Hand-over after the visit to a steel fabricator with four yards

They cut plate by hand torch and lose hours grinding the edges. They want a portable, rail-guided gas cutting carriage: it drives itself along a rail laid on the plate and carries an oxy-acetylene torch beside it. They run and repair their own machines, so worn parts must come out with hand tools, and a fault in the speed control must not mean stripping the machine.

What they need:
- Plate of 6 to 100 mm, cut square or bevelled up to 45 degrees either way.
- Travel steady from 50 to 750 mm/min in both directions, with a pull of 20 N for trailing hoses and cable.
- At least 1.2 m of cut per rail section. A section fits a 2 m van floor and weighs under 7 kg.
- The operator pushes the carriage back by hand between cuts.
- By hand, the cut line shifts at least 100 mm beside the rail, and the nozzle lifts at least 80 mm off the plate. Settings must hold with the hoses dragging about 0.5 kg at the nozzle, and the machine must not tip.
- Carriage under 18 kg. Its body, without torch gear, is at most 550 mm long and 280 mm wide. People will snatch it up by one handhold: 160 N.
- 220 V, 50 Hz, about 40 W; IP21. The fresh cut glows right beside it.
- Gas inlets M16 x 1.5, right-hand for oxygen at 6 bar, left-hand for acetylene at 0.4 bar. Nobody may be able to cross them anywhere on the machine.
- Later they want to cut circles off the rail, with a radius rod.

We expect 3,000 a year. It is a mid-priced machine: it must outlast the cheap ones, but the yards buy several at a time. Our works casts and turns gas equipment. Assembly is by hand at benches, and circuit boards are soldered by hand, so nothing with fine-pitch parts.

---

**What the cut asks of the carriage**

The cut itself pushes back with nothing. The loads are hose drag, the machine's own weight and people. What matters is slow, even travel and a torch that stays where it is set. The worst cases are 20 N of pull at 750 mm/min, the torch at full reach with 0.5 kg hanging on it, and 160 N on the handle.

I drive by friction on plain steel wheels. A toothed rack along the rail would not slip, but it would be 1.8 m of teeth lying in slag. With 16 kg of carriage I estimate 125 N on the driven wheels. The hoses pull at the gas inlets, 252 mm above the rail, and 20 N there takes 15 N off these wheels (20 x 252 / 326, the millimetres from axle to casters). On the 110 N left, smooth treads with a friction of 0.15 would pull 16.5 N, short of the 20 N asked for. The driven treads are therefore knurled straight across, 0.5 mm deep at a pitch of 1.6 mm, which marks the rail's paint. The knurl is cut, not rolled, so the wheel stays at 68 mm.

The rail is 2.5 mm steel, 1,800 mm long and 228 mm wide. Both edges are hemmed inward, and the hems guide the wheels with 0.4 mm of play on each side. A 3 mm chamfer leads the wheels down between them. Seventy-one holes of 55 mm take out 3.3 kg (71 x 2,376 mm² x 2.5 mm x 7.85 g/cm³) and leave 5.8 kg. The outer rows end 86 mm from the middle and the drive wheels' treads begin at 86.4 mm, so the wheels run on solid sheet.

**From 3,720 rpm to 3.5**

A 68 mm wheel covers 214 mm a turn, so 750 mm/min is 3.5 rpm. A small brushed motor wants to run near 3,700 rpm, so I need about 1,060 to 1. Spur pairs of 5 to 1 would take five stages. Two worm stages of 23 to 1 and one spur pair of 2 to 1 give 1,058, and both worm stages use the same worm and wheel. The worms are C45 and the wheels phosphor bronze.

The axle needs 20 N x 34 mm = 0.68 N m. The 24 W motor gives 0.064 N m at 3,600 rpm. Even if only a fifth survives the worms, that is 0.064 x 1,058 x 0.2 = 13.5 N m. The wheels slip long before the motor or the gears reach their limit.

The worms' lead angle is 4.8 degrees, so they lock and the carriage cannot be pushed. The clutch therefore has to sit after them. I let the large spur gear slide on the axle. A deck lever turns a crank, the crank swings a fork, and the fork pushes the gear 10 mm. That leaves 1.5 mm between the gear and its 22-tooth pinion. A spring returns the gear, and a ball detent holds either position.

The upright worm shaft runs in two 608 bearings. At 25 N of pull the second worm's thrust is about 25 N (0.43 N m / 17.3 mm), so a 50 N wave washer keeps both bearings loaded. The slow shafts run in flanged bronze bushes.

**A body in two castings**

A folded sheet box would need brackets for the reducer, column, casters, panel and clutch. At 3,000 a year two die castings in A380 pay, with 5 mm walls and the bosses cast in. They part 49 mm above the plate. The lower half holds axle, reducer, board and counterweight. The upper half holds column, clutch, panel and casters. Two dowels locate them, and eight screws close them.

The reducer has its own die-cast case, greased and shut by a lid. It stands on machined pads and two dowels, since these set the spur gears' centres.

The cast handle is held by two M5 screws. With 160 N on the grip, 53 mm from the wall, each arm sees 4.2 N m; at a root about 29 mm deep and nearly 6 mm thick that is about 5 MPa.

The hot edge passes along the torch side. Two 3 mm steel plates stand there with 8 mm of air between them, and the inner one is held off the casting by bosses.

The casters swivel for circles and are locked straight by wing screws on the rail. Four M8 holes in the deck wait for the radius rod.

**Holding the torch**

A torch bracket fixed to the body would be stiff, but every change of cut line would mean moving the rail. I use a 36 mm column, a clamp that turns and lifts on it, and a 30 mm steel tube that slides across. A saddle on the tube carries a swivelling holder, a 22 mm upright slides in that, and the torch arm turns at its foot.

Both slides have a brass rack and a 12-tooth pinion under a knob. Each rack runs in a slot, which also keeps its bar from turning. The tube is not working hard: 20 N at 194 mm beyond the clamp bends it about 0.01 mm. Lever and wing screws lock the settings. The clamps are aluminium castings, slit so that they close on their bars.

The cross slide moves 189 mm. With the torch plumb, the part that counts starts where the nozzle clears the rail, about 120 mm from the middle, and ends at 254 mm.

Tipping is the price of reach. With the bar square to the rail and fully out, torch and carrier with hose drag give 2.0 kg x 158 mm beyond the wheels, and the tube about 0.86 kg x 78 mm. With the saddle that is about 410 kg mm, against roughly 1,010 from the rest: some 10 kg, counted low, x 96 mm, less the heat shields, which hang outside the wheels, plus a counterweight of 0.64 kg x 100 mm.

Hoses that may pull 20 N set both the tube's length and the counterweight. Another 280 mm of tube would carry nothing and add 0.64 kg x 396 mm, or 253 kg mm. With that and no counterweight, 11 N sideways at the gas inlets would tip the carriage (1,010 - 410 - 253 - 64 = 283 kg mm; 283 x 9.81 / 252). So the tube ends 57 mm beyond the saddle, and a 60 x 15 mm steel flat, 91 mm long, is screwed to the floor at the body's rear. The short tube takes 7 N off the driven wheels and the flat puts 2 N back; the 125 N allow for both.

**Gas and current**

A forged brass distributor sits on the column. Fuel passes one valve; oxygen divides between preheat and cutting. Three 13 mm hoses arch to the torch, where three tubes lead to a nozzle on cone seats. The tubes are drawn from CuZn37, about 63 % copper, because C260 with nominally 70 % is at the edge for acetylene. Every union in the fuel line is left-handed with a notched nut. The valve spindles stop on a captive washer after two turns, so nobody can wind one out by its knob.

The speed board is a half-wave thyristor drive with through-hole parts. It stands under the panel and lifts out through the panel's window. Panel leads end in plugs with enough loop to lift the panel, and once these are pulled no lead joins the two halves of the body.

**Building and mending it**

The counterweight is screwed into the lower body first, since the motor's rear end comes to lie over it. Worm shaft, motor and reducer are built on the bench, then set in. The axle is slid through the gear and its spring, and wheels and board follow. The upper body gets handle and clutch, the halves close, and casters, panel and shields go on. Then come column, arm, torch and valves. The torch's tubes are brazed and leak-tested in the open before the barrel covers them. In service a wheel comes off with one screw, on the torch side after the two that hold the shields. A valve's packing lies under its knob and gland nut.

**Against the brief**

- Speed: 751 mm/min at 3,720 rpm by calculation; to be tested under load. At 50 mm/min the motor turns at only 248 rpm; steadiness there is to be tested too. A switch on the panel reverses the motor for the other direction.
- Pull of 20 N: smooth treads would miss it. The knurled ones need a friction of 0.182 on the 110 N that the hoses' pull leaves them; to be tested.
- Cut per section: 1,380 mm, met. Rail 1,800 mm and 5.8 kg, met.
- Pushing back by hand: met, through the clutch.
- Cut line: 134 mm of useful shift for square cuts, met. At 45 degrees toward the rail the nozzle stands 52 mm further in, which leaves about 82 mm of the 100: missed. The slide needs some 20 mm more, with new tipping sums, unless the buyer needs the 100 mm for square cuts only, which he must be asked. Lift: 109 mm with the torch plumb, met. Bevel: 60 degrees each way, met.
- Carriage 16 kg, met. Body 472 x 246 mm over handle and shield screws, met.
- Handle at 160 N: about 5 MPa in the arms and under 15 in the hollow grip, against a yield of about 160 for A380, met.
- Settings held with 0.5 kg at the nozzle, and heat beside the fresh cut: to be tested.
- Repair with hand tools: to be tested on the pressed bushes and bearings. The speed board comes out through the panel's window, met.
- Plate of 6 to 100 mm: to be tested. The 1.4 mm nozzle fitted will not span it, so larger ones for thick plate must be added to the parts list; they fit the same seats. Whether the cutting valve's 2.5 mm orifice feeds them has to be worked out.
- 40 W: to be measured. The motor's full rating would be 110 V x 0.5 A = 55 W, but the pull takes only 0.25 W at the wheels.
- IP21: to be tested; the vents are 10 mm and lie under the nose.
- Inlets and uncrossable gas lines: M16 x 1.5, right-hand for oxygen and left-hand for acetylene, met.
- Circles: provided for, to be tested. Both drive wheels are keyed to one axle, so one skids; the smallest radius must be worked out.
- Outlasting the cheap machines at a middling price: not shown. Gear and bush wear and the cost of making must be worked out.
- Tipping: to be tested before release. On paper it stands with the bar square: at full reach I estimate that 23 N sideways at the gas inlets tips it (1,010 - 410 = 600 kg mm; 600 x 9.81 / 252). With the column swung forward and the slide fully out, a tube 280 mm longer and no counterweight would leave a very small margin. The short tube and the counterweight add 453 kg mm to it (0.64 x 498 + 0.64 x 210), worth 17.6 N at the inlets, so whether it stands at 20 N hangs on that small margin. The test must pull 20 N there, sideways with the bar square and forward with the column swung. It must also pull sideways with the column turned back some 25 degrees: the torch, 160 mm ahead of the column, then hangs further out, and less than 23 N tips it. If any margin is short, the counterweight must grow.

One more weak spot stays open. Nothing guards some corners of the hand settings: a plumb torch drawn fully in meets the body, and the column lowered and swung meets the clutch lever. Before release the slide needs an earlier inner stop, and the column a collar under its clamp.

design.py (build123d, millimetres) builds the pieces and their assembly, and ends with product, the parts list, where each made piece names the folder of its shop programs. Its other words: bodies: what moves as one, the first standing still; joins: how the copies of a body hold; joints: a tree, each at 0 in the pose drawn; stops: copies that meet at the end of a range; loops: pins that close a linkage; couples: gears, screws, belts and cables; followers: pushed along until they touch; springs: their two ends; cables: drawn only; order: each copy with the way it comes from, and how far; show: about six seconds of the product at work; along: threaded on before the wire is fixed; yearly: how many are made in a year; spec: the ratings, loads, sizes and flows of such a product; drives: what moves each axis; tools: tool points with their payload; tolerances: datums, sizes and fits that matter, by piece. Part 1 of 5:

FILE: design.py
"""Rail-guided gas cutting carriage, with one section of its rail.

x runs along the rail toward the nose, y across it toward the torch; the drive axle lies at x = 0.
"""

import math
from dataclasses import dataclass
from functools import cache

from build123d import *


X, Y, Z = Vector(1, 0, 0), Vector(0, 1, 0), Vector(0, 0, 1)
SIDES = (-1, 1)
DRAFT = 1.5  # degrees, on die castings
FORGE_DRAFT = 5
PLAY = 0.04  # of a running or sliding fit, off the shaft
TIGHT = 0.03  # of a press fit, on the shaft
BRAZE_GAP = 0.1
STOCK, POURED_STOCK = 0.6, 1.1  # a side, on die-cast and on gravity-cast faces that are machined
PILLAR, PILLAR_DRAFT = 8.4, 0.6  # a tall boss for M4
COARSE = {2.5: 0.45, 3: 0.5, 4: 0.7, 5: 0.8, 6: 1, 8: 1.25}
CLEARANCE = {2.5: 2.9, 3: 3.4, 4: 4.5, 5: 5.5, 6: 6.6, 8: 9}


def sin(degrees):
    return math.sin(math.radians(degrees))


def cos(degrees):
    return math.cos(math.radians(degrees))


def tan(degrees):
    return math.tan(math.radians(degrees))


def polar(radius, degrees, z=0):
    return Vector(radius * cos(degrees), radius * sin(degrees), z)


@dataclass(frozen=True)
class Drilled:
    """A hole from `at`, `depth` deep at its full diameter; tapped, reamed or countersunk if said."""

    at: Vector
    along: Vector
    d: float
    depth: float
    tap: float = 0
    pitch: float = 0
    tap_depth: float = 0
    reamed: bool = False
    countersink: float = 0
    flat: bool = False


def tapped(at, along, thread, length, pitch=None):
    """A tapped hole, drilled three pitches deeper than its thread."""
    pitch = pitch or COARSE[thread]
    return Drilled(Vector(at), along, round((thread - pitch + 0.001) * 10) / 10, length + 3 * pitch, thread, pitch, length)


def clear(at, along, thread, depth, countersunk=False):
    return Drilled(Vector(at), along, CLEARANCE[thread], depth, countersink=2.24 * thread * countersunk)


@dataclass(frozen=True)
class Round:
    """A turned shape about z: corners (diameter, z) from the bottom up; a third number is the radius of the arc that ends there."""

    outside: tuple
    inside: tuple = ()


def plain(d, z0, z1, chamfer=0.5):
    """The corners of one diameter with both ends chamfered."""
    return ((d - 2 * chamfer, z0), (d, z0 + chamfer), (d, z1 - chamfer), (d - 2 * chamfer, z1))


def bore(d, z0, z1):
    return ((d, z0), (d, z1))


def plain_bore(d, z0, z1, chamfer):
    """The corners of a bore with both mouths chamfered."""
    return ((d + 2 * chamfer, z0), (d, z0 + chamfer), (d, z1 - chamfer), (d + 2 * chamfer, z1))


def recess(d, root, z0, z1):
    """The corners of a square groove in a diameter."""
    return ((d, z0), (root, z0), (root, z1), (d, z1))


# ---------------------------------------------------------------- rail

RAIL_L, RAIL_W, RAIL_T = 1800, 228, 2.5
RAIL_MIDDLE = -78
GUIDE_W, GUIDE_R = 14.4, 2  # hems that guide the wheels
RAIL_HOLE, RAIL_PITCH, RAIL_ROW, RAIL_HOLES = 55, 74, 58.5, 24  # the middle row has one hole less
TRAVEL = (-620, 760)

# ---------------------------------------------------------------- wheels and axle

WHEEL_D, WHEEL_W, WHEEL_Y = 68, 14, 85.2  # y: the inner face
AXLE_Z = RAIL_T + WHEEL_D / 2
AXLE_D, AXLE_END_D, DISH_D, DISH_DEPTH = 12, 10, 52, 3
AXLE_END = WHEEL_Y + WHEEL_W - DISH_DEPTH - 0.5
WHEEL_KEY, FEATHER_KEY = (3, 8), (4, 28)  # DIN 6885 A, width and length
KEY_SEAT, KEY_WAY = {3: 1.8, 4: 2.5}, {3: 1.4, 4: 1.8}  # DIN 6885, depths in shaft and hub
WHEEL_KEY_Y, KEY_TIGHT = WHEEL_Y + 5.5, 0.02  # the seats are P9
AXLE_BUSH, OUTPUT_BUSH, BUSH_FLANGE = (12, 16, 12, 20), (8, 12, 10, 16), 2  # bore, outside, length, flange
AXLE_SEAT_Y = WHEEL_Y - 0.1 - BUSH_FLANGE
CLIPS = {6: (12, 0.7), 9: (18.5, 1.1)}  # DIN 6799 by groove: outside, thickness
WHEEL_LEAD = 3  # the chamfer that leads a wheel down between the hems
KNURL_RIDGES, KNURL_DEPTH = 134, 0.5  # cut straight across the driven treads; an even number, so that a ridge stands on the rail
WHEEL = Round((*plain(WHEEL_D, 0, WHEEL_W, 1.2)[:2], *plain(WHEEL_D, 0, WHEEL_W, WHEEL_LEAD)[2:]), ((AXLE_END_D, 0), (AXLE_END_D, WHEEL_W - DISH_DEPTH), (DISH_D - 4, WHEEL_W - DISH_DEPTH), (DISH_D, WHEEL_W)))
WHEEL_CAP_H = 5.5
WHEEL_CAP = Round(((22, 0), (22, 2.5), (17, 3), (17, WHEEL_CAP_H - 0.5), (16, WHEEL_CAP_H)), ((4.5, 0), (4.5, WHEEL_CAP_H - 2.23), (8.96, WHEEL_CAP_H)))

# ---------------------------------------------------------------- body

SEAM_Z, SHELL_TOP, DECK_Z, PAN_Z = 49, 118, 124, 11
SHELL_REAR, SHELL_FRONT, SHELL_HALF, SHELL_R, WALL = -297, 60, 109, 12, 5
REAR_SLOPE = ((-297, 101), (-272, SHELL_TOP))
BAND_TOP, BAND_PROUD, ARCH_R, ARCH_BAND = 65, 2, 42, 12
DECK = (-131, 43, 94)  # rear, front, half width
PLINTH, PLINTH_RIM, PANEL_GAP = (-262, -141, 97), 2, 0.3  # the panel lies sunk within the rim
PANEL_TILT, PANEL_L, PANEL_W, PANEL_T = 5, 112, 184, 2
PANEL = Plane((-201.5, 0, 131.5), x_dir=(cos(PANEL_TILT), 0, sin(PANEL_TILT)), z_dir=(-sin(PANEL_TILT), 0, cos(PANEL_TILT)))
PANEL_SCREWS = [(x * 51, y * 87) for x in SIDES for y in SIDES]
PANEL_WASHER = (3.2, 6, 0.4)  # serrated: it locks the screw and bonds the panel to the body
WINDOW = (-249, -154, -83, 83)  # under the panel: fuse, trimmers and plugs are reached and the board lifts out through it
NOSE_HALF, NOSE_TIP, CHIN_X, CHIN_TOP, CHIN_WALL = 86.5, 111, 65, 70, 3  # the chin is the wall under the nose
NOSE_ROOF, NOSE_LIP, NOSE_EDGE = ((NOSE_TIP, 98), (81, 110), (45, 112)), 88, 4  # lip: the height at which the nose reaches furthest
NOSE_SIDE = ((45, SEAM_Z), (CHIN_X, SEAM_Z), (CHIN_X + (CHIN_TOP - SEAM_Z) * tan(DRAFT), CHIN_TOP), (91, 73), (107, 78), (NOSE_TIP, NOSE_LIP), *NOSE_ROOF)
# A screw in each eye of the nose runs down a pillar into an ear of the lower body.
NOSE_EYES, EYE_D, EYE_RIM, EYE_TOP, EYE_DEPTH = [(72, side * 57) for side in SIDES], 14.5, 20, 112.5, 11
EYE_FLOOR, NOSE_PILLAR, NOSE_EAR_T, NOSE_SCREW_L = EYE_TOP - EYE_DEPTH, 14, 7.5, 60
ROD_LOCK, ROD_BOSS_D = Vector(97, NOSE_EYES[1][1], 74), 12  # the screw of the radius rod is parked under the nose
VENT_D, VENT_Y, VENT_Z = 10, 22, 58  # in the chin, where the nose keeps drips off
WELL_Y = 84
CASTER_D, CASTER_W, TRAIL, CASTER_PIN_D = 38, 13.8, 13, 8
CASTER_Y = WHEEL_Y + WHEEL_W - CASTER_W / 2  # the casters have the drive wheels' gauge
CASTER_BOSS, CASTER_BOSS_TOP = (-327, -275, CASTER_Y - 14, CASTER_Y + 14), 95
STEM_X, STEM_D, STEM_NECK, STEM_L, STEM_LOCK_Z = -313, 12, 10, 38, 78
SHIELD_BOSSES, SHIELD_BOSS_Z, SHIELD_BOSS_PROUD = (-180, -71), 58, 5.5
EARTH_AT, CLIP_AT = (-253, 76), (-191, 76)  # x and z on the near wall
ROD_HOLES = [(x, side * 56) for x in (-35, 32) for side in SIDES]  # M8, for the radius rod
EYELET_HOLE = (-126, 37)  # M5, for a hose holder
LABEL_AT, LABEL_L, LABEL_W, LABEL_T = Vector(-97.5, -37, DECK_Z), 61, 87, 0.8
LABEL_SCREWS = [(x * 26.5, y * 39.5) for x in SIDES for y in SIDES]
REAR_SCREWS = [(-284, side * 35) for side in SIDES]
WELL_SCREWS = [(x * 44.5, side * 95) for x in SIDES for side in SIDES]
BODY_SCREWS = REAR_SCREWS + WELL_SCREWS
SEAM_DOWELS, DOWEL_D, DOWEL_L = [(-284, 0), (55, 0)], 4, 10  # tight in the lower body, they locate the upper
PAN_HALF, PAN_WALL, PAN_STEP, PAN_FLANGE = 107, 5, -58, 4
PAN_SIDE = ((-295, SEAM_Z), (-294, 45), (-276, 35), (-262, PAN_Z), (53, PAN_Z), (CHIN_X - 1, SEAM_Z))
SUMP_HALF, SUMP_DEPTH = 13, 4  # room for the axle's gear
COUNTERWEIGHT, COUNTERWEIGHT_H = (-256, -165, -34, 26), 15  # a steel flat on the floor, partly under the motor
COUNTERWEIGHT_SCREWS = [(x, -4) for x in (-240, -181)]

GRIP_AT, GRIP_D, GRIP_HALF, ARM_T = Vector(-349, 0, 115), 24, 75, 6
HANDLE_RISE, HANDLE_ROOT, HANDLE_SCREW_Y, HANDLE_SCREW_Z = 28, 14.5, 70, 85  # root: half the arm's depth at the wall
HANDLE_SCREW_LEAN, HANDLE_PAD = 9, 6.5  # its screws lean, so that a straight driver comes in under the rim
HANDLE = Plane(GRIP_AT, x_dir=(cos(HANDLE_RISE), 0, -sin(HANDLE_RISE)), z_dir=(sin(HANDLE_RISE), 0, cos(HANDLE_RISE)))

SHIELD_X, SHIELD_DOWN, SHIELD_UP, SHIELD_T, SHIELD_CORNER = (-300, 20), 46, 40, 3, 12  # two plates on the torch side
SHIELD_GAP = 8  # of air between them
SPACER = Round(plain(12, 0, SHIELD_GAP, 0.4), bore(6.6, 0, SHIELD_GAP))


def side_wall(x, z, side, proud=0):
    """A frame on the drafted side wall, its z pointing out."""
    out = Vector(0, side * cos(DRAFT), sin(DRAFT))
    return Plane(Vector(x, side * (SHELL_HALF - (z - SEAM_Z) * tan(DRAFT)), z) + out * proud, x_dir=-side * X, z_dir=out)


def rear_wall(y, z, proud=0):
    out = Vector(-cos(DRAFT), 0, sin(DRAFT))
    return Plane(Vector(SHELL_REAR + (z - SEAM_Z) * tan(DRAFT), y, z) + out * proud, x_dir=Y, z_dir=out)


HANDLE_SCREW_OUT = Vector(-cos(DRAFT + HANDLE_SCREW_LEAN), 0, sin(DRAFT + HANDLE_SCREW_LEAN))
HANDLE_FEET = [rear_wall(side * HANDLE_SCREW_Y, HANDLE_SCREW_Z).origin for side in SIDES]
HANDLE_SEATS = [foot - HANDLE_SCREW_OUT * HANDLE_PAD for foot in HANDLE_FEET]

# ---------------------------------------------------------------- casters

CASTER_Z = RAIL_T + CASTER_D / 2
FORK_T, FORK_GAP, FORK_L, FORK_BEND_R, FORK_EYE_R, FORK_KNEE = 3, 14.6, 24, 2.5, 11.5, (18, 7.5)  # knee: where the front and the rear edge turn to the eye
FORK_DROP = SEAM_Z - CASTER_Z
CASTER_WHEEL = Round(plain(CASTER_D, -CASTER_W / 2, CASTER_W / 2, WHEEL_LEAD), bore(CASTER_PIN_D, -CASTER_W / 2, CASTER_W / 2))
STEM = Round(((11, 0), (STEM_D - PLAY, 0.5), *recess(STEM_D - PLAY, STEM_NECK, STEM_LOCK_Z - SEAM_Z - 3.5, STEM_LOCK_Z - SEAM_Z + 3.5), (STEM_D - PLAY, STEM_L - 1), (10, STEM_L)))
STEM_HOLE, STEM_WASHER = tapped((0, 0, 0), Z, 5, 11), (5.3, 9, 0.6)  # the washer locks the screw of the fork
PIN_GRIP, PIN_TAIL = FORK_T + FORK_GAP, 11  # the shoulder draws up against the far leg
CASTER_PIN = Round(((4.8, -PIN_GRIP - PIN_TAIL), (6, -PIN_GRIP - PIN_TAIL + 0.6), *recess(6, 4.6, -PIN_GRIP - 2, -PIN_GRIP)[:3], (CASTER_PIN_D - PLAY, -PIN_GRIP), (CASTER_PIN_D - PLAY, 0), (15, 0), (15, 1.3), (10.5, 3)))
PIN_SLOT = (2, 1.6)  # width, depth

# ---------------------------------------------------------------- reducer

SPUR_M, PINION_TEETH, GEAR_TEETH, SPUR_BACKLASH = 1, 22, 44, 0.1
WORM_M, WORM_D, WORM_WHEEL_TEETH, WORM_BACKLASH = 1.5, 18, 23, 0.06
LEAD_ANGLE = math.degrees(math.asin(WORM_M / WORM_D))  # under 5 degrees: it locks itself
WORM_LEAD = math.pi * WORM_M / cos(LEAD_ANGLE)
WORM_WHEEL_D = WORM_WHEEL_TEETH * WORM_M / cos(LEAD_ANGLE)
WORM_CENTRES = (WORM_D + WORM_WHEEL_D) / 2
REDUCTION = WORM_WHEEL_TEETH**2 * GEAR_TEETH / PINION_TEETH
MOTOR_RPM = 3720  # as trimmed: 750 mm a minute
TOP_SPEED = MOTOR_RPM / REDUCTION * math.pi * WHEEL_D / 60
SPUR_CENTRES, OUTPUT_RISE = SPUR_M * (PINION_TEETH + GEAR_TEETH) / 2, 16
OUTPUT_X, OUTPUT_Z = -SPUR_CENTRES * cos(OUTPUT_RISE), AXLE_Z + SPUR_CENTRES * sin(OUTPUT_RISE)
WORM_X, WORM_Y = OUTPUT_X - WORM_CENTRES, -38  # the upright worm shaft
MOTOR_X, MOTOR_Y, MOTOR_Z = -92, WORM_Y + WORM_CENTRES, 70
MOTOR_D, MOTOR_L, MOTOR_EARS, MOTOR_FLANGE, MOTOR_SPIGOT = 70, 100, 84, 6, 22
SHAFT_D, CROSS_PIN, HUB_D = 8, 3, 14
BEARING, BEARING_SEAT = (8, 22, 7), 22.01  # 608, tight on the shaft; the outer rings slide in H7
WAVE_WASHER, WAVE_GAP, WAVE_SQUEEZE = (17, 21.6, 0.3), 1.5, 0.2  # bore, outside, thickness; it preloads both bearings beyond the worm's thrust
WORM_HALF, WORM_END, WORM_PIN = 10, -18, -13.5
WORM_TIP, WORM_ROOT = WORM_D + 2 * WORM_M, WORM_D - 2.5 * WORM_M
WORM = Round(((12, WORM_END), (12, WORM_END + 0.6), (HUB_D, WORM_END + 1.6), (HUB_D, -WORM_HALF), *plain(WORM_TIP, -WORM_HALF, WORM_HALF, 1.5)), bore(SHAFT_D, WORM_END, WORM_HALF))
WORM_WHEEL_HALF, WORM_WHEEL_END, WORM_WHEEL_PIN = 5, 15, 9.5
WORM_WHEEL = Round((*plain(WORM_WHEEL_D + 2 * WORM_M, -WORM_WHEEL_HALF, WORM_WHEEL_HALF), (HUB_D, WORM_WHEEL_HALF), (HUB_D, WORM_WHEEL_END - 1.6), (12, WORM_WHEEL_END - 0.6), (12, WORM_WHEEL_END)), bore(SHAFT_D, -WORM_WHEEL_HALF, WORM_WHEEL_END))
LOWER_BEARING_Z, UPPER_BEARING_Z = OUTPUT_Z + WORM_END - BEARING[2], MOTOR_Z + WORM_WHEEL_END
WORM_SHAFT = Round(plain(SHAFT_D + 0.008, LOWER_BEARING_Z, UPPER_BEARING_Z + BEARING[2]))
CASE, CASE_WALL, CASE_DRAFT, CASE_BOTTOM = (-91, -7, -62.5, 5), 3, 1, 16.5
GASKET_T, LID_T, LID_SEAT = 0.5, 4, BEARING[2] + WAVE_GAP
CASE_TOP = UPPER_BEARING_Z - GASKET_T
CASE_PILLARS, PILLAR_D = [(-73, -63), (-58, 5.5), (-14, -63), (-14, 5.5)], 9.2
CASE_SEATS, CASE_SEAT_W = (-67.5, 10), 19  # the faces under the output bushes' flanges
CASE_DOWELS = [(OUTPUT_X, -64), (OUTPUT_X, 6.5)]
FOOT_DOWELS, FOOT_BOSS_H = [(-79, -8), (-19, -50)], 9  # they set the pinion's distance from the axle
PINION_Y, PINION_HUB, PINION_W = CASE_SEATS[1] + BUSH_FLANGE + 0.1, 10, 9
PINION = Round(((HUB_D - 1, 0), (HUB_D, 0.5), (HUB_D, PINION_HUB), *plain(SPUR_M * (PINION_TEETH + 2), PINION_HUB, PINION_HUB + PINION_W, 0.8)), bore(SHAFT_D, 0, PINION_HUB + PINION_W))
OUTPUT_CLIP_Y = CASE_SEATS[0] - BUSH_FLANGE - 0.1 - CLIPS[6][1]
OUTPUT_ENDS = plain(SHAFT_D - PLAY, OUTPUT_CLIP_Y - 2.5, PINION_Y + PINION_HUB + PINION_W)
OUTPUT_SHAFT = Round((*OUTPUT_ENDS[:2], *recess(SHAFT_D - PLAY, 6, OUTPUT_CLIP_Y - 0.025, OUTPUT_CLIP_Y + CLIPS[6][1] + 0.025), *OUTPUT_ENDS[2:]))


def cross_hole(z, d=HUB_D):
    """The reamed hole of a cross pin, along x."""
    return Drilled(Vector(d / 2, 0, z), -X, CROSS_PIN, d + 1, reamed=True)


WORM_SHAFT_PINS = (OUTPUT_Z + WORM_PIN, MOTOR_Z + WORM_WHEEL_PIN)
OUTPUT_PINS = (WORM_Y + WORM_WHEEL_PIN, PINION_Y + PINION_HUB / 2)

# ---------------------------------------------------------------- clutch

CLUTCH_AT, CLUTCH_SHAFT_D, LEVER_HEADING = Vector(-70, 17, 0), 10, 143
# The lever turns a crank, whose pin swings a long fork. The fork's pin pushes the gear out of mesh, a spring puts it back, and a ball holds the crank in either place
GEAR_Y, GEAR_W, GEAR_SEAT, GEAR_HUB, SPRING_SPIGOT = PINION_Y + PINION_HUB + 0.5, 8, 18, 24, 2.5
CRANK_R, CRANK_Z, CRANK_DISC, CLUTCH_SWING = 28, 97, 52, 60
SHIFT_ARM, SHIFT_Z, SHIFT_T, SHIFT_W, SHIFT_EYE, SHIFT_PIN_D, SHIFT_GAP = 50, 77, 4, 14, 20, 6, 0.5
SHIFT_PIN_AT = Vector(0, GEAR_Y - SHIFT_GAP - SHIFT_PIN_D / 2, SHIFT_Z)
FORK_PIVOT, PIVOT_SCREW = SHIFT_PIN_AT + X * SHIFT_ARM, (8, 11, 10, 5.1, 16, 3.8)  # DIN 923 M8: diameter and length of thread, shoulder and head
PIVOT_SHIM = (10, 16, 0.5)  # DIN 988, under the screw's head: the fork keeps 0.6 of end play
PIVOT_SEAT = FORK_PIVOT + Z * (PIVOT_SCREW[3] - PIVOT_SHIM[2])
CRANK_HEADING = math.degrees(math.asin((FORK_PIVOT.Y - CLUTCH_AT.Y) / CRANK_R))  # in mesh, the fork lies along x
CRANK_PINS = [CLUTCH_AT + polar(CRANK_R, CRANK_HEADING + angle, SHIFT_Z) for angle in (0, CLUTCH_SWING)]
FORK_REACH = [(at - FORK_PIVOT).length for at in CRANK_PINS]
SHIFT = SHIFT_ARM * (CRANK_PINS[1].Y - FORK_PIVOT.Y) / FORK_REACH[1] - SHIFT_GAP
GEAR_SPRING = (1.4, 22.4, 4, 34, 24)  # wire, outside, coils, free, fitted
GEAR_L, SPRING_GRIP = GEAR_SEAT + SPRING_SPIGOT, GEAR_SPRING[1] - 2 * GEAR_SPRING[0] + TIGHT  # its end coils grip gear and cup, so that the three are handled as one
GEAR = Round((*plain(SPUR_M * (GEAR_TEETH + 2), 0, GEAR_W, 0.8), (GEAR_HUB, GEAR_W), (GEAR_HUB, GEAR_SEAT), (SPRING_GRIP, GEAR_SEAT), *plain(SPRING_GRIP, GEAR_SEAT, GEAR_L)[2:]), bore(AXLE_D, 0, GEAR_L))
CUP_T = 3
SPRING_CUP = Round((*plain(SPRING_GRIP, -SPRING_SPIGOT, 0)[:2], (SPRING_GRIP, 0), (GEAR_HUB, 0), *plain(GEAR_HUB, 0, CUP_T)[2:]), bore(AXLE_D + 0.2, -SPRING_SPIGOT, CUP_T))
GEAR_SPRING_Y = (GEAR_Y + GEAR_SEAT, GEAR_Y + GEAR_SEAT + GEAR_SPRING[4])
AXLE_CLIPS = (GEAR_Y - CLIPS[9][1], GEAR_SPRING_Y[1] + CUP_T)
FEATHER_Y = GEAR_Y + (GEAR_L + SHIFT) / 2
AXLE_TIP = ((AXLE_END_D - 1, AXLE_END), (AXLE_END_D - 0.02, AXLE_END - 0.5), (AXLE_END_D - 0.02, WHEEL_Y), (AXLE_D - 0.6, WHEEL_Y), (AXLE_D - PLAY, WHEEL_Y - 0.3))
AXLE = Round((*((d, -z) for d, z in AXLE_TIP), *(p for y in AXLE_CLIPS for p in recess(AXLE_D - PLAY, 9, y - 0.025, y + CLIPS[9][1] + 0.025)), *AXLE_TIP[::-1]))
AXLE_HOLES = [tapped((0, 0, side * AXLE_END), -side * Z, 4, 12) for side in SIDES]
AXLE_KEYS = [(*WHEEL_KEY, AXLE_END_D, side * WHEEL_KEY_Y) for side in SIDES] + [(*FEATHER_KEY, AXLE_D, FEATHER_Y)]
CLUTCH_BOSS_Z, LEVER_Z, LEVER_H, LEVER_L, LEVER_HUB, LEVER_PIN = CRANK_Z + SHIFT_T + 0.2, DECK_Z + 1.7, 44, 53, 19, 6
CLUTCH_FLAT, CLUTCH_SHAFT_TOP = 3.2, LEVER_Z + 24
LEVER_FLUTES, LEVER_FLUTE_D, LEVER_FLUTE_R = 8, 4.6, 10  # the blade takes the place of two
BLADE_T, BLADE_DEPTH, BLADE_WALL, LEVER_SHOULDER = (11, 9), (29, 21), 2.7, 14  # thickness and depth of the blade, at the hub and at the tip
CLUTCH_SHAFT_END, SHIFT_PIN_TOP = CRANK_Z - 10, 12.5
CLUTCH_SHAFT = Round(((4.8, CLUTCH_SHAFT_END), (6, CLUTCH_SHAFT_END + 0.6), (6, CRANK_Z - 1.6), (4.6, CRANK_Z - 1.6), (4.6, CRANK_Z + 0.4), (CLUTCH_SHAFT_D - PLAY, CRANK_Z + 0.4), (CLUTCH_SHAFT_D - PLAY, CLUTCH_SHAFT_TOP - 0.5), (9, CLUTCH_SHAFT_TOP)))
SHIFT_PIN_END = AXLE_Z + CLIPS[9][0] / 2 + 1 - SHIFT_Z
SHIFT_PIN = Round((*plain(SHIFT_PIN_D, SHIFT_PIN_END, SHIFT_PIN_END + 15)[:3], (10, SHIFT_PIN_END + 16.5), (10, 0), (4.6, 0), (4.6, 2), (6, 2), (6, SHIFT_PIN_TOP - 0.6), (4.8, SHIFT_PIN_TOP)))
DETENT_R, DETENT_HEADING, DETENT_BALL, DETENT_HOLE, DETENT_SPRING = 20, 205, 6, 3.5, (0.6, 5.5, 7, 19.5, 12)
FORK_STOP_HEADING, FORK_STOP_D, FORK_STOP_L, STOP_PLAY = 115, 4, 16, 0.2  # a pin in a slot of the crank ends the swing
FORK_STOP_AT = CLUTCH_AT + polar(DETENT_R, FORK_STOP_HEADING, CRANK_Z)
DETENT_AT = CLUTCH_AT + polar(DETENT_R, DETENT_HEADING, CRANK_Z + SHIFT_T + math.sqrt(DETENT_BALL**2 - DETENT_HOLE**2) / 2)
SPRING_Z = DETENT_AT.Z + math.sqrt(DETENT_BALL**2 - (DETENT_SPRING[1] - 2 * DETENT_SPRING[0]) ** 2) / 2

# ---------------------------------------------------------------- panel and board

SOCKET_AT, POT_AT, LAMP_AT = (-23, -55), (-9, 11), (22, 53)
POWER_AT, DIRECTION_AT = (-26, 62), (21, -35)
POT_TAB, POT_TAB_D = Vector(0, 10), 2.8  # it keeps the potentiometer from turning
PANEL_HOLES = {SOCKET_AT: 30.5, POT_AT: 8.2, tuple(POT_TAB + POT_AT)[:2]: POT_TAB_D + 0.2, LAMP_AT: 8.2, POWER_AT: 12.2, DIRECTION_AT: 12.2}
SOCKET_SCREWS, SOCKET_FLANGE = [polar(22, 90 + 120 * k) for k in range(3)], 2.5
SPEED_SWEEP, SPEED_TICKS, TICK_R, TICK_W, TICK_DEPTH = 270, 11, (15, 19), 0.3, 0.3
SPEED_KNOB_Z, SPEED_KNOB_H, POT_SHAFT, POT_FLAT = PANEL_T + 0.7, 22, 6, 1.5
SPEED_KNOB_HOLE = tapped((10, 0, 17), -X, 3, 9.6)  # for a set screw on the shaft's flat
BOARD_AT, BOARD_L, BOARD_W, BOARD_T, STANDOFF = Vector(-202, 62, 54), 90, 70, 1.6, 30  # it stands on the floor, under the panel
BOARD_HOLES = [(side * 40, y) for side in SIDES for y in (-30, 16)]
MOTOR_SOCKET_AT, MOTOR_SOCKET_HOLES, CONTACT_PITCH = Vector(-232, -58, BOARD_AT.Z), [(0, side * 13) for side in SIDES], 4.2  # under the window
STANDOFF_TOPS = [*(BOARD_AT + at for at in BOARD_HOLES), *(MOTOR_SOCKET_AT + at for at in MOTOR_SOCKET_HOLES)]
BOARD_BOSSES = [at - Z * STANDOFF for at in STANDOFF_TOPS]
BOARD_PLUGS, PLUG_Y, PLUG_PITCH, PLUG_H = {"mains": -30, "motor": -5, "speed": 16}, -29, 3.96, 17  # JST VH, keyed, each of another width: x of its first pin

# ---------------------------------------------------------------- column and cross bar

COLUMN_X, POST_D, POST_TOP, POST_BORE, FOOT_D, FOOT_T = 6, 36, 115, 22, 80, 5  # post: heights over the deck
FOOT_SCREWS = [polar(29, -42 + 120 * k) for k in range(3)]
POST_SET_AT, POST_SET_Z = -100, POST_TOP - 9
POST = Round(((FOOT_D, 0), (FOOT_D, FOOT_T - 0.8), (FOOT_D - 1.6, FOOT_T), (POST_D - PLAY, FOOT_T), (POST_D - PLAY, POST_TOP - 0.8), (POST_D - 1.6, POST_TOP)))
BAR_Z, BAR_OFFSET, BAR_D, BAR_WALL, BAR_Y = 187, 38, 30, 3.5, (-103, 253)
COLUMN = Location((COLUMN_X, 0, BAR_Z))
RACK_LEAN = 45  # the cross rack's face looks up and back; the feed knob stands square to it
LEANING = Rot(0, -RACK_LEAN, 0)
BAR = COLUMN * Pos(BAR_OFFSET, 0, 0) * LEANING  # x toward the knob, z toward the rack
CROSS_BAR = Round(plain(BAR_D - PLAY, *BAR_Y, 0.6), plain_bore(BAR_D - 2 * BAR_WALL, *BAR_Y, 0.6))
FEED_M, FEED_TEETH, FEED_SHIFT, FEED_BACKLASH, FEED_HALF = 1, 12, 0.3, 0.1, 5
FEED_CENTRE = FEED_M * (FEED_TEETH / 2 + FEED_SHIFT)  # over the rack's pitch line
RACK_W, RACK_SLOT, RACK_PITCH = 8, 8.1, math.pi * FEED_M
CROSS_RACK = dict(height=4.5, start=-93, length=320, gaps=(-78, 212), screws=(-86, 220), thread=2.5, pins=range(-8, 53, 20))  # places along the bar; pins: the gaps that have one
CROSS_RACK_FLOOR, RACK_PIN = 13.5, (2, 8)
RACK_WAY = CROSS_RACK_FLOOR + CROSS_RACK["height"] + 0.15
RACK_PIN_TOP = CROSS_RACK_FLOOR + CROSS_RACK["height"] - 2.25 * FEED_M - 0.1  # under the roots of the teeth
CROSS_PINION_Y, CROSS_PINION_Z = 22, CROSS_RACK_FLOOR + CROSS_RACK["height"] - FEED_M + FEED_CENTRE
SLEEVE_D, SLEEVE_Z, SLEEVE_LUG, SLEEVE_LUG_HALF = 46, (-30, 36), (-43, -24, 27), 12  # lug: reach, bottom, top; half its width at the screw
COLUMN_SCREW, COLUMN_TAPPED, PARTING_STEP = (-31, 14), 18, 24
BARREL_D, BARREL_Y, LUG_REACH, LUG_SCREW, SLIT, FIN = 43, (-29, 60), 36, 26, 4, 3.4  # a slit is cored by a fin, and sawn to size
LUG_HALF, LUG_TAPPED = 8, 10  # from the slit: the lug under the screw's head, and the one with the thread
BARREL_SCREWS = (34, 52)  # the drag screw and the wing screw
SPOT_FACE, SPOT_D = LUG_HALF - 1, 13
HOUSING_D, HOUSING_FACE, HOUSING_BACK, GLAND_THREAD, GLAND_H = 25, 15, 11.5, (16, 1), 5.5
FEED_PILOT, FEED_PIN = 7, 28
FEED_TIP = FEED_M * (FEED_TEETH + 2 + 2 * FEED_SHIFT)
FEED_PINION = Round(((6, -12), (FEED_PILOT - PLAY, -11.5), (FEED_PILOT - PLAY, -FEED_HALF), *plain(FEED_TIP, -FEED_HALF, FEED_HALF, 0.4), (SHAFT_D - PLAY, FEED_HALF), (SHAFT_D - PLAY, 35.5), (7, 36)))
GLAND = Round(((14.6, FEED_HALF + 0.2), (14.6, 7), (16, 7.7), *recess(16, 14.6, HOUSING_FACE - 2, HOUSING_FACE)[:3], (19, HOUSING_FACE), (22.4, HOUSING_FACE + 1), (22.4, HOUSING_FACE + GLAND_H - 1), (19, HOUSING_FACE + GLAND_H)), bore(SHAFT_D, FEED_HALF + 0.2, HOUSING_FACE + GLAND_H))
GLAND_HEX = 19
KNOB_START, KNOB_HUB, KNOB_RIM, KNOB_LAND, KNOB_FLUTES = HOUSING_FACE + GLAND_H + 0.5, 15, 10, 2.5, 16
CROSS_KNOB, HEIGHT_KNOB = (50, 67), (42, 50)  # diameter, and its face from the pinion's middle
LEVER_SCREW_L, LEVER_HEAD, LEVER_EYE, HANDLE_ROD = 30, 26, 20, 6
LEVER_SCREW = Round(((6.4, -LEVER_SCREW_L), (8, -LEVER_SCREW_L + 0.8), (8, -2.5), (6.2, -2.5), (6.2, 0), (14, 0), (14, 6), (11, 8), (11, LEVER_HEAD - 1), (9, LEVER_HEAD)))
LEVER_SCREW_HOLE = Drilled(Vector(5.5, 0, LEVER_EYE), -X, HANDLE_ROD, 12, reamed=True)
BALL_D, BALL_AT, SHORT_BALL_AT = 13, 44, 35  # the short handle swings clear of the cross bar
BALL_NECK = math.sqrt(BALL_D**2 - HANDLE_ROD**2) / 2
LEVER_HANDLE, SHORT_HANDLE = (Round(((5, -8), (HANDLE_ROD + TIGHT, -7.4), (HANDLE_ROD + TIGHT, at - BALL_NECK), (BALL_D, at, BALL_D / 2), (0, at + BALL_D / 2, BALL_D / 2))) for at in (BALL_AT, SHORT_BALL_AT))

# ---------------------------------------------------------------- saddle, holder and torch arm

SADDLE_Y, SADDLE_HALF, SADDLE_D = 179, 17, 43
SADDLE_LUG_HALF, SADDLE_LUG_REACH, SADDLE_SCREW, SADDLE_SEAT = 9.5, 37, 28, 9  # the seat of its wing screw lies so far from the slit
HOOD_HALF, HOOD_TOP, HOOD_FRONT, HOOD_WALL = 9.5, 30, -29, 5  # a hood covers the rack, and ends the cross slide against the column clamp
PIVOT_RISE = Vector(7, 0, 58)  # over the cross bar
SADDLE_PIVOT = (LEANING.inverse() * Pos(PIVOT_RISE)).position
EAR_D, EAR_FRONT, EAR_BACK, SADDLE_HEAD = 32, -11, 10, 20
CONE_D, CONE_ANGLE, CONE_IN, CONE_DEPTH = 30.4, 30, 2.5, 3  # the holder's ear seats in a cone of the saddle, which doubles its grip
CONE_TIP = EAR_BACK + CONE_IN
UPRIGHT_Y, SWIVEL = 155, 15
SADDLE_FACE = UPRIGHT_Y + EAR_BACK - SADDLE_Y
PIVOT = Vector(COLUMN_X + BAR_OFFSET, UPRIGHT_Y, BAR_Z) + PIVOT_RISE
HOLDER = Pos(PIVOT) * Rot(0, -SWIVEL, 0)
UPRIGHT_X, UPRIGHT_D, UPRIGHT_BORE, UPRIGHT_TOP, HOLDER_D, HOLDER_HALF = 38, 22, 12, 110, 31, 33
HOLDER_SLOT = RACK_W + 0.4  # the clamp closes on the upright before it meets the rack
HOLDER_LUG_X, HOLDER_LUG_Z, HOLDER_LUG_D, HOLDER_LUG_HALF, HOLDER_TAPPED = 59, 24, 15, 11, 14
HEIGHT_RACK = dict(height=7, start=-56, length=166, gaps=(-43, 97), screws=(-50, 104), thread=3, pins=())  # places along the upright
HEIGHT_RACK_FLOOR = 9
HEIGHT_PINION_X = UPRIGHT_X + HEIGHT_RACK_FLOOR + HEIGHT_RACK["height"] - FEED_M + FEED_CENTRE
ARM_Z, TEE_D, TEE_X, TEE_TOP, TEE_SOCKET, SPIGOT_D = -106, 36, (-15, 29), 23, 16, 22
TEE_LUG, TEE_LUG_HALF = (-4, -24), 10
TEE = HOLDER * Pos(UPRIGHT_X, 0, ARM_Z)
UPRIGHT_FOOT, UPRIGHT_PIN = ARM_Z + TEE_TOP, ARM_Z + TEE_TOP - 5.5
UPRIGHT = Round(((TEE_SOCKET - 1, UPRIGHT_FOOT - 10), (TEE_SOCKET + TIGHT, UPRIGHT_FOOT - 9.2), (TEE_SOCKET + TIGHT, UPRIGHT_FOOT), (UPRIGHT_D - PLAY, UPRIGHT_FOOT), (UPRIGHT_D - PLAY, UPRIGHT_TOP - 1), (UPRIGHT_D - 2, UPRIGHT_TOP)), plain_bore(UPRIGHT_BORE, UPRIGHT_FOOT - 10, UPRIGHT_TOP, 0.5))
DIAL_D, DIAL_T, DIAL_SEAT, DIAL_STEP, BEVEL = 36, 4, 24, 10, 60
DIAL_TICKS, DIAL_NOTCH, INDEX_L = range(-BEVEL, BEVEL + 1, DIAL_STEP), (1, 0.4), 7  # notch: cutter, depth; the ticks are read against a mark on the clamp
DIAL = Round(plain(DIAL_D, 0, DIAL_T, 0.3), bore(DIAL_SEAT, 0, DIAL_T))
TORCH_X, TORCH_D, SHANK_D, RING_D, RING_HALF, RING_LUG, RING_LUG_HALF = 77, 30, 30, 39, 15, 27, 10
SHOULDER_X, SPIGOT_END = TEE_X[1] + DIAL_T + 0.1, TEE_X[0] - 0.1
ARM_SPIGOT = ((SPIGOT_D - 1.6, SPIGOT_END), (SPIGOT_D - PLAY, SPIGOT_END + 0.8), (SPIGOT_D - PLAY, SHOULDER_X - DIAL_T), (DIAL_SEAT - 0.6, SHOULDER_X - DIAL_T), (DIAL_SEAT + 0.05, SHOULDER_X - DIAL_T + 0.5), (DIAL_SEAT + 0.05, SHOULDER_X))
STOP_X, STOP_D, STOP_TIP = -8, 6, 8  # a pin in a slot of the spigot keeps the arm in and ends the bevel
STOP_FLOOR = (STOP_TIP + STOP_D / 10) * cos(BEVEL) - (STOP_D + TIGHT) / 2 * sin(BEVEL) - 0.01
TORCH = TEE * Pos(TORCH_X, 0, 0)

# ---------------------------------------------------------------- gas

MANIFOLD = Location((COLUMN_X, 0, DECK_Z + POST_TOP + 16))
RUN_D, RUN_Y, RUN_END, RISER_X, RISER_TOP, BASE_D, BASE_BOTTOM, SPIGOT_BOTTOM = 17, 17.5, -29, 18.5, 9.5, 36, -16, -31
RISERS = {"fuel": (-RISER_X, -RUN_Y), "preheat": (-RISER_X, RUN_Y), "cutting": (RISER_X, RUN_Y)}
VALVE_HEADINGS = {"fuel": 200, "preheat": 171, "cutting": 138}
UNION, INLET = (12, 1.25), (16, 1.5)  # hose unions to GB/T 5107: every one in the fuel line is left-handed, with a notched nut
SHANK, SHANK_L, GAS_BORE = 8, 6, 4.5  # of the brazed nipples


def male_end(thread, top, length):
    """Relief, thread and chamfer of a nipple that ends at `top`."""
    d, pitch = thread
    root = d - 1.5 * pitch
    return ((root, top - length - 2 * pitch), (root, top - length), (d, top - length), (d, top - 0.8 * pitch), (d - 1.6 * pitch, top))


def seat(d, mouth, bottom, top):
    """A passage that ends in a 60 degree cone."""
    return ((d, bottom), (d, top - (mouth - d) / 2 / tan(30)), (mouth, top))


def nipple(neck, top, thread=UNION, length=9, mouth=8, shank=SHANK):
    end = male_end(thread, top, length)
    return Round(((shank - 0.8, -SHANK_L), (shank - BRAZE_GAP, -SHANK_L + 0.4), (shank - BRAZE_GAP, 0), (neck, 0), (neck, end[0][1]), *end), seat(GAS_BORE, mouth, -SHANK_L, top))


def union_nut(across, length, floor, hole, thread):
    """From its mouth at z = 0; the outside is turned over the corners of the hexagon."""
    corners, core = across / cos(30) + 0.4, round(thread[0] - thread[1] + 0.001, 1)
    return Round(((across, 0), (corners, 0.9), (corners, length - 0.9), (across, length)), ((core, 0), (core, length - floor), (hole, length - floor), (hole, length)))


def notched(nut):
    """A left-hand nut: a groove runs round its corners."""
    (across, _), (corners, _), _, (_, length) = nut.outside
    return Round((*nut.outside[:2], *recess(corners, across + 0.6, length / 2 - 0.5, length / 2 + 0.5), *nut.outside[2:]), nut.inside)


def tail_head(mouth, collar, thick, neck):
    """Cone and collar of a tail, from the mouth of the seat that it closes at z = 0."""
    return ((mouth - 4 * tan(30), -2), (mouth + tan(30), 0.5), (collar, 0.5), (collar, thick), (neck, thick))


def barbs(d, z0, count):
    return tuple(p for k in range(count) for p in recess(d, d - 0.8, z0 + 4 * k, z0 + 4 * k + 2))


RISER_H, TORCH_NIPPLE_H, INLET_H, INLET_SHANK = 14, 19.5, 19.5, 11
RISER_NIPPLE, TORCH_NIPPLE = nipple(13, RISER_H), nipple(9.5, TORCH_NIPPLE_H)
INLET_NIPPLE = nipple(14.5, INLET_H, INLET, 11.5, 11, INLET_SHANK)
UNION_HEX, UNION_ON, INLET_HEX, INLET_ON, TAP_OVER = 14, 9, 19, 11.5, 1.3  # on: how far the nut reaches over its nipple; it is tapped further
UNION_NUT, INLET_NUT = union_nut(UNION_HEX, 15, 2.5, 8.2, UNION), union_nut(INLET_HEX, 19, 3, 9.2, INLET)
FUEL_UNION_NUT, FUEL_NUT = notched(UNION_NUT), notched(INLET_NUT)
FERRULE_Z, FERRULE_L, HOSE_D = 7.5, 24, 13
HOSE_END = FERRULE_Z + FERRULE_L
HOSE_TAIL = Round((*tail_head(8, 10.4, 3.5, SHANK), (SHANK, FERRULE_Z + 3), (7, FERRULE_Z + 3), *barbs(7, FERRULE_Z + 7, 3), (7, HOSE_END - 2), (5.6, HOSE_END)), bore(4, -2, HOSE_END))
FERRULE = Round(plain(14.5, 0, FERRULE_L, 0.3), ((SHANK - TIGHT, 0), (SHANK - TIGHT, 1.5), (HOSE_D, 1.5), (HOSE_D, FERRULE_L)))
INLET_TAIL = Round((*tail_head(11, 14, 4.5, 9), *barbs(9, 12, 4), (9, 28.5), (7.4, 31)), bore(5.5, -2, 31))
VALVE_RISE, VALVE_FOOT, VALVE_TOP, VALVE_NOSE, VALVE_BACK, VALVE_D, VALVE_STEM_D = 31, -23, 20, 23, -13, 16, 14
VALVE_TAIL_END = VALVE_RISE + VALVE_FOOT + SHANK_L
VALVE_TAIL = Round((*tail_head(8, 10.4, 3.5, SHANK - BRAZE_GAP), (SHANK - BRAZE_GAP, VALVE_TAIL_END - 0.4), (7.2, VALVE_TAIL_END)), bore(4, -2, VALVE_TAIL_END))
VALVE_OUTLET = Round(male_end(UNION, VALVE_TOP, 8.5), seat(3, 8, 0, VALVE_TOP))
BONNET, BONNET_HEX, SPINDLE_THREAD = (12, 1), 15, (8, 1)
VALVE_BONNET = Round(male_end(BONNET, VALVE_NOSE, UNION_ON))
ORIFICE, CHAMBER_D, CHAMBER_END = 2.5, 5, -1.7
SEAT_X = CHAMBER_END - (CHAMBER_D - ORIFICE) / 2 / tan(59)
# The spindle is captive: its thread stops on a brass washer under the packing, and passes neither that nor the gland nut
# The washer lies sunk in the body's nose, so that the packing seals on the rim round it as well as on the spindle
STOP_WASHER_T, WASHER_SEAT_D = 1, 8.8
WASHER_SEAT_X = VALVE_NOSE - STOP_WASHER_T
VALVE_LIFT, SPINDLE_D, KNOB_SEAT, KNOB_HUB_L, SPINDLE_SQUARE = 2, 6, 31, 8, 4.5
KNOB_WASHER = (3.2, 9, 0.8)  # ISO 7093 M3: it spreads the nut over the hub
SPINDLE_THREAD_X, KNOB_END = (10, WASHER_SEAT_X - VALVE_LIFT), KNOB_SEAT + KNOB_HUB_L
NEEDLE_TIP = 0.4  # it reaches so far into the orifice: fully open, 1.6 is clear between needle and seat
NEEDLE = ((ORIFICE - 2 * NEEDLE_TIP * tan(30), SEAT_X - NEEDLE_TIP), *bore(ORIFICE + 2 * tan(30), SEAT_X + 1, SPINDLE_THREAD_X[0]), *plain(SPINDLE_THREAD[0], *SPINDLE_THREAD_X, 0.6)[:2], (SPINDLE_THREAD[0], SPINDLE_THREAD_X[1]))
SPINDLE = Round((*NEEDLE, *bore(SPINDLE_D, SPINDLE_THREAD_X[1], KNOB_END - 0.8), *bore(2.3, KNOB_END - 0.8, KNOB_END + 0.5), (3, KNOB_END + 0.5), *plain(3, KNOB_END, KNOB_END + KNOB_WASHER[2] + 4.5, 0.4)[2:]))
PACKING_D, PACKING_L, GLAND_FLOOR = 10.9, 4, 2
STOP_WASHER = Round(bore(WASHER_SEAT_D - 0.2, 0, STOP_WASHER_T), bore(SPINDLE_D + 0.1, 0, STOP_WASHER_T))
PACKING = Round(bore(PACKING_D, 0, PACKING_L), bore(SPINDLE_D, 0, PACKING_L))
GLAND_NUT = union_nut(BONNET_HEX, UNION_ON + PACKING_L + GLAND_FLOOR, GLAND_FLOOR, SPINDLE_D + 0.2, BONNET)
VALVE_KNOB_AF, VALVE_KNOB_L, VALVE_KNOB_WALL = 27, 12, 2.2

TORCH_TOP, COLLAR_Z, BARREL_END, TORCH_WALL, SEAT_TOP, SEAT_END = 75, 64, -3, 1.5, 20, -19
TORCH_PORTS, PORT_R, TUBE_R, TUBE_D = {"fuel": 205, "cutting": 325, "preheat": 85}, 13, 7.8, 6
TORCH_ID, HEAD_BOTTOM, COLLAR_D = TORCH_D - 2 * TORCH_WALL, COLLAR_Z - 7, 39
TORCH_HEAD = Round(((TORCH_ID - 1, HEAD_BOTTOM), (TORCH_ID - BRAZE_GAP, HEAD_BOTTOM + 0.5), (TORCH_ID - BRAZE_GAP, COLLAR_Z), *plain(COLLAR_D, COLLAR_Z, TORCH_TOP, 0.8)))
COLLAR_FLUTES, FLUTE_D, FLUTE_DEPTH = 12, 6, 0.8
FLUTE_PLACES = [polar((COLLAR_D + FLUTE_D) / 2 - FLUTE_DEPTH, TORCH_PORTS["preheat"] + 360 * (k + 0.5) / COLLAR_FLUTES, COLLAR_Z) for k in range(COLLAR_FLUTES)]
NOZZLE_THREAD, NOZZLE_HEX = (22, 1.5), 25
# The nut draws the nozzle into three seats on one 30 degree cone; fuel and preheat oxygen lie in the rings between them
NOZZLE_MOUTH, NOZZLE_SEAT_L, NOZZLE_FLOOR = 16, 1.5, 1
NOZZLE_SEATS = [SEAT_END + 8.5 * k for k in range(3)]


def nozzle_cone(z):
    return NOZZLE_MOUTH - 2 * (z - SEAT_END) * tan(15), z


SEAT_BORE = tuple(p for z, top in zip(NOZZLE_SEATS, (*NOZZLE_SEATS[1:], NOZZLE_FLOOR)) for p in (nozzle_cone(z), *bore(nozzle_cone(z + NOZZLE_SEAT_L)[0], z + NOZZLE_SEAT_L, top)))
# The tubes are brazed to seat and head in the open, and tested; the barrel then slips over the seat. A leak would show at its weep hole
TORCH_SEAT = Round((*((d, -z) for d, z in male_end(NOZZLE_THREAD, -SEAT_END, 12)[::-1]), *plain(TORCH_ID - BRAZE_GAP, SEAT_END + 15, SEAT_TOP)))
WEEP_HOLE = Drilled(Vector(0, TORCH_D / 2, 40), -Y, 3, 3)
CROSS_WAY_Z, TORCH_PLUG_D, TORCH_PLUG_R = 9, 3, (10, 13)  # the plug shuts the cross drilling of the cutting oxygen
TUBE_Z = (SEAT_TOP - 5, HEAD_BOTTOM + 5)
NOZZLE_NUT, NOZZLE_TIP = union_nut(NOZZLE_HEX, 17.5, 2.5, 16, NOZZLE_THREAD), -73
NOZZLE_FLANGE, NOZZLE_STANDS = 4, 1  # the flange stands clear of the torch, so that the cones take the nut's pull

# ---------------------------------------------------------------- holes

UPPER_HOLES = [
    *(tapped((x, y, SEAM_Z), Z, 4, 14) for x, y in BODY_SCREWS),
    *(Drilled(Vector(STEM_X, side * CASTER_Y, SEAM_Z), Z, STEM_D, STEM_L + 1, reamed=True) for side in SIDES),
    *(tapped((CASTER_BOSS[0], side * CASTER_Y, STEM_LOCK_Z), X, 6, 12) for side in SIDES),
    *(tapped((wall := side_wall(x, SHIELD_BOSS_Z, side, SHIELD_BOSS_PROUD)).origin, -wall.z_dir, 6, 12.5) for x in SHIELD_BOSSES for side in SIDES),
    *(clear((wall := side_wall(*at, -1)).origin, -wall.z_dir, thread, WALL + 1) for at, thread in ((EARTH_AT, 5), (CLIP_AT, 3))),
    *(clear(seat_, HANDLE_SCREW_OUT, 5, HANDLE_PAD + 1.5) for seat_ in HANDLE_SEATS),
    *(Drilled(Vector(x, y, SEAM_Z), Z, DOWEL_D + 0.1, DOWEL_L - 3) for x, y in SEAM_DOWELS),
    tapped(PIVOT_SEAT, Z, PIVOT_SCREW[0], PIVOT_SCREW[1] + 2),
    *(tapped(PANEL.from_local_coords(at), -PANEL.z_dir, 3, 6.5) for at in PANEL_SCREWS),
    *(tapped(LABEL_AT + at, -Z, 2.5, WALL + 1) for at in LABEL_SCREWS),
    *(tapped((x, y, DECK_Z), -Z, 8, 10) for x, y in ROD_HOLES),
    tapped((*EYELET_HOLE, DECK_Z), -Z, 5, 7),
    *(tapped(at + (COLUMN_X, 0, DECK_Z), -Z, 6, 13) for at in FOOT_SCREWS),
    tapped(ROD_LOCK, Z, 6, 14),
    *(clear((x, y, EYE_FLOOR), -Z, 5, WALL + 2) for x, y in NOSE_EYES),
    *(Drilled(Vector(CHIN_X + 0.5, side * VENT_Y, VENT_Z), -X, VENT_D, CHIN_WALL + 2) for side in SIDES),
    Drilled(CLUTCH_AT + (0, 0, DECK_Z + 1.5), -Z, CLUTCH_SHAFT_D, DECK_Z + 3 - CLUTCH_BOSS_Z, reamed=True),
    Drilled(FORK_STOP_AT + Z * (SHIFT_T + 0.7), Z, FORK_STOP_D, FORK_STOP_L - 3, reamed=True),
    Drilled(Vector(DETENT_AT.X, DETENT_AT.Y, CLUTCH_BOSS_Z + 0.5), Z, DETENT_BALL + 0.2, SPRING_Z + DETENT_SPRING[4] - CLUTCH_BOSS_Z - 0.7),
]
LOWER_HOLES = [*(clear((x, y, SEAM_Z), -Z, 4, PAN_FLANGE + 1) for x, y in BODY_SCREWS), *(clear((x, y, CASE_BOTTOM), -Z, 4, 7) for x, y in CASE_PILLARS), *(tapped(at, -Z, 3, 7) for at in BOARD_BOSSES)]
LOWER_HOLES += [tapped((x, y, SEAM_Z), -Z, 5, NOSE_EAR_T + 2) for x, y in NOSE_EYES]
LOWER_HOLES += [clear((x, y, PAN_Z + PAN_WALL), -Z, 4, PAN_WALL + 1) for x, y in COUNTERWEIGHT_SCREWS]
PAN_DOWEL_HOLES = [*(Drilled(Vector(x, y, SEAM_Z), -Z, DOWEL_D, DOWEL_L / 2 + 1, reamed=True) for x, y in SEAM_DOWELS), *(Drilled(Vector(x, y, CASE_BOTTOM), -Z, DOWEL_D, 7, reamed=True) for x, y in FOOT_DOWELS)]
HANDLE_HOLES = [tapped(HANDLE.to_local_coords(foot), HANDLE.to_local_coords(GRIP_AT + HANDLE_SCREW_OUT), 5, 11) for foot in HANDLE_FEET]
PANEL_TAPPED = [tapped(at + (*SOCKET_AT, PANEL_T), -Z, 2.5, PANEL_T + 1) for at in SOCKET_SCREWS]
CASE_TOP_HOLES = [*(tapped((x, y, CASE_TOP), -Z, 4, 9) for x, y in CASE_PILLARS), *(Drilled(Vector(x, y, CASE_TOP), -Z, CROSS_PIN, 7, reamed=True) for x, y in CASE_DOWELS)]
CASE_FOOT_HOLES = [*(tapped((x, y, CASE_BOTTOM), Z, 4, 12) for x, y in CASE_PILLARS), *(Drilled(Vector(x, y, CASE_BOTTOM), Z, DOWEL_D + 0.03, DOWEL_L / 2 + 1.2, reamed=True) for x, y in FOOT_DOWELS)]
CASE_MOTOR_HOLES = [tapped((MOTOR_X, MOTOR_Y + side * MOTOR_EARS / 2, MOTOR_Z), X, 5, 11) for side in SIDES]
LID_HOLES = [*(clear((x, y, UPPER_BEARING_Z), Z, 4, LID_T + 1) for x, y in CASE_PILLARS), *(Drilled(Vector(x, y, UPPER_BEARING_Z), Z, CROSS_PIN + 0.03, LID_T + 1.5, reamed=True) for x, y in CASE_DOWELS)]
POST_HOLES = [*(clear(at + Z * FOOT_T, -Z, 6, FOOT_T + 1, True) for at in FOOT_SCREWS), tapped(polar(POST_D / 2, POST_SET_AT, POST_SET_Z), polar(-1, POST_SET_AT), 5, 9)]


def pinch(at, along, half, thread=6, beyond=None):
    """Across a slit: a clearance hole in the first lug and a thread in the second; `at` lies in the slit."""
    return [clear(Vector(at) - along * half, along, thread, half - 1), tapped(at, along, thread, (beyond or half) + 2 * COARSE[thread])]


def spot_face(at, along, d, depth):
    """A flat seat at `at`, cut from `depth` above it."""
    return Drilled(Vector(at) - along * depth, along, d, depth, flat=True)


def pinion_seat(at, along):
    """Pilot, tooth room and gland thread of a feed pinion whose middle is `at`."""
    start = Vector(at) - along * HOUSING_FACE
    thread, pitch = GLAND_THREAD
    return [Drilled(start, along, thread - pitch, HOUSING_FACE + FEED_HALF + 0.1, thread, pitch, 9.5, flat=True), Drilled(start, along, FEED_PILOT, HOUSING_FACE + 13.5, reamed=True)]


CASE_PADS = [spot_face((x, y, CASE_BOTTOM), -Z, 14, 2) for x, y in CASE_PILLARS + FOOT_DOWELS]
COLUMN_PINCH = pinch((COLUMN_SCREW[0], 0, COLUMN_SCREW[1]), Y, SLEEVE_LUG_HALF, 8, COLUMN_TAPPED)
BARREL_HOLES = [*(h for y in BARREL_SCREWS for h in (spot_face((SPOT_FACE, y, -LUG_SCREW), -X, SPOT_D, 9), *pinch((0, y, -LUG_SCREW), -X, SPOT_FACE, beyond=LUG_TAPPED))), spot_face((HOUSING_FACE, CROSS_PINION_Y, CROSS_PINION_Z), -X, HOUSING_D - 2, 6), *pinion_seat((0, CROSS_PINION_Y, CROSS_PINION_Z), -X)]
SADDLE_PINCH = [spot_face((-SADDLE_SEAT, 0, -SADDLE_SCREW), X, SPOT_D, 9), *pinch((0, 0, -SADDLE_SCREW), X, SADDLE_SEAT, beyond=SADDLE_LUG_HALF)]
SADDLE_PIVOT_HOLE = Drilled(SADDLE_PIVOT + Y * (SADDLE_FACE + CONE_DEPTH), Y, 8.1, SADDLE_HEAD - CONE_DEPTH + 1)
HOLDER_PINCH = [h for side in SIDES for h in pinch((HOLDER_LUG_X, 0, side * HOLDER_LUG_Z), -Y, HOLDER_LUG_HALF, beyond=HOLDER_TAPPED)]
HOLDER_PIVOT_HOLE = tapped((0, CONE_TIP, 0), -Y, 8, CONE_IN + 12)
HOLDER_PINION_HOLES = pinion_seat((HEIGHT_PINION_X, 0, 0), Y)
TEE_HOLES = [*pinch((TEE_LUG[0], 0, TEE_LUG[1]), Y, TEE_LUG_HALF), Drilled(Vector(0, -14, UPRIGHT_PIN - ARM_Z), Y, CROSS_PIN, 29, reamed=True), Drilled(Vector(STOP_X, TEE_D / 2, 0), -Y, STOP_D, 9, reamed=True)]
RING_PINCH = pinch((TORCH_X + RING_LUG, 0, 0), -Y, RING_LUG_HALF)
RISER_HOLES = [h for x, y in RISERS.values() for h in (Drilled(Vector(x, y, RISER_TOP), -Z, SHANK, SHANK_L + 0.2), Drilled(Vector(x, y, RISER_TOP), -Z, GAS_BORE, RISER_TOP))]
RUN_HOLES = [h for y, end in ((-RUN_Y, -RISER_X), (RUN_Y, RISER_X)) for h in (Drilled(Vector(RUN_END, y, 0), X, INLET_SHANK, SHANK_L + 0.2, flat=True), Drilled(Vector(RUN_END, y, 0), X, 5.5, end - RUN_END + 2))]
VALVE_SPINDLE_HOLES = [tapped((VALVE_NOSE, 0, 0), -X, SPINDLE_THREAD[0], 15, SPINDLE_THREAD[1]), *(Drilled(Vector(VALVE_NOSE, 0, 0), -X, d, VALVE_NOSE - end) for d, end in ((CHAMBER_D, CHAMBER_END), (ORIFICE, -8)))]
WASHER_SEAT = spot_face((WASHER_SEAT_X, 0, 0), -X, WASHER_SEAT_D, STOP_WASHER_T)
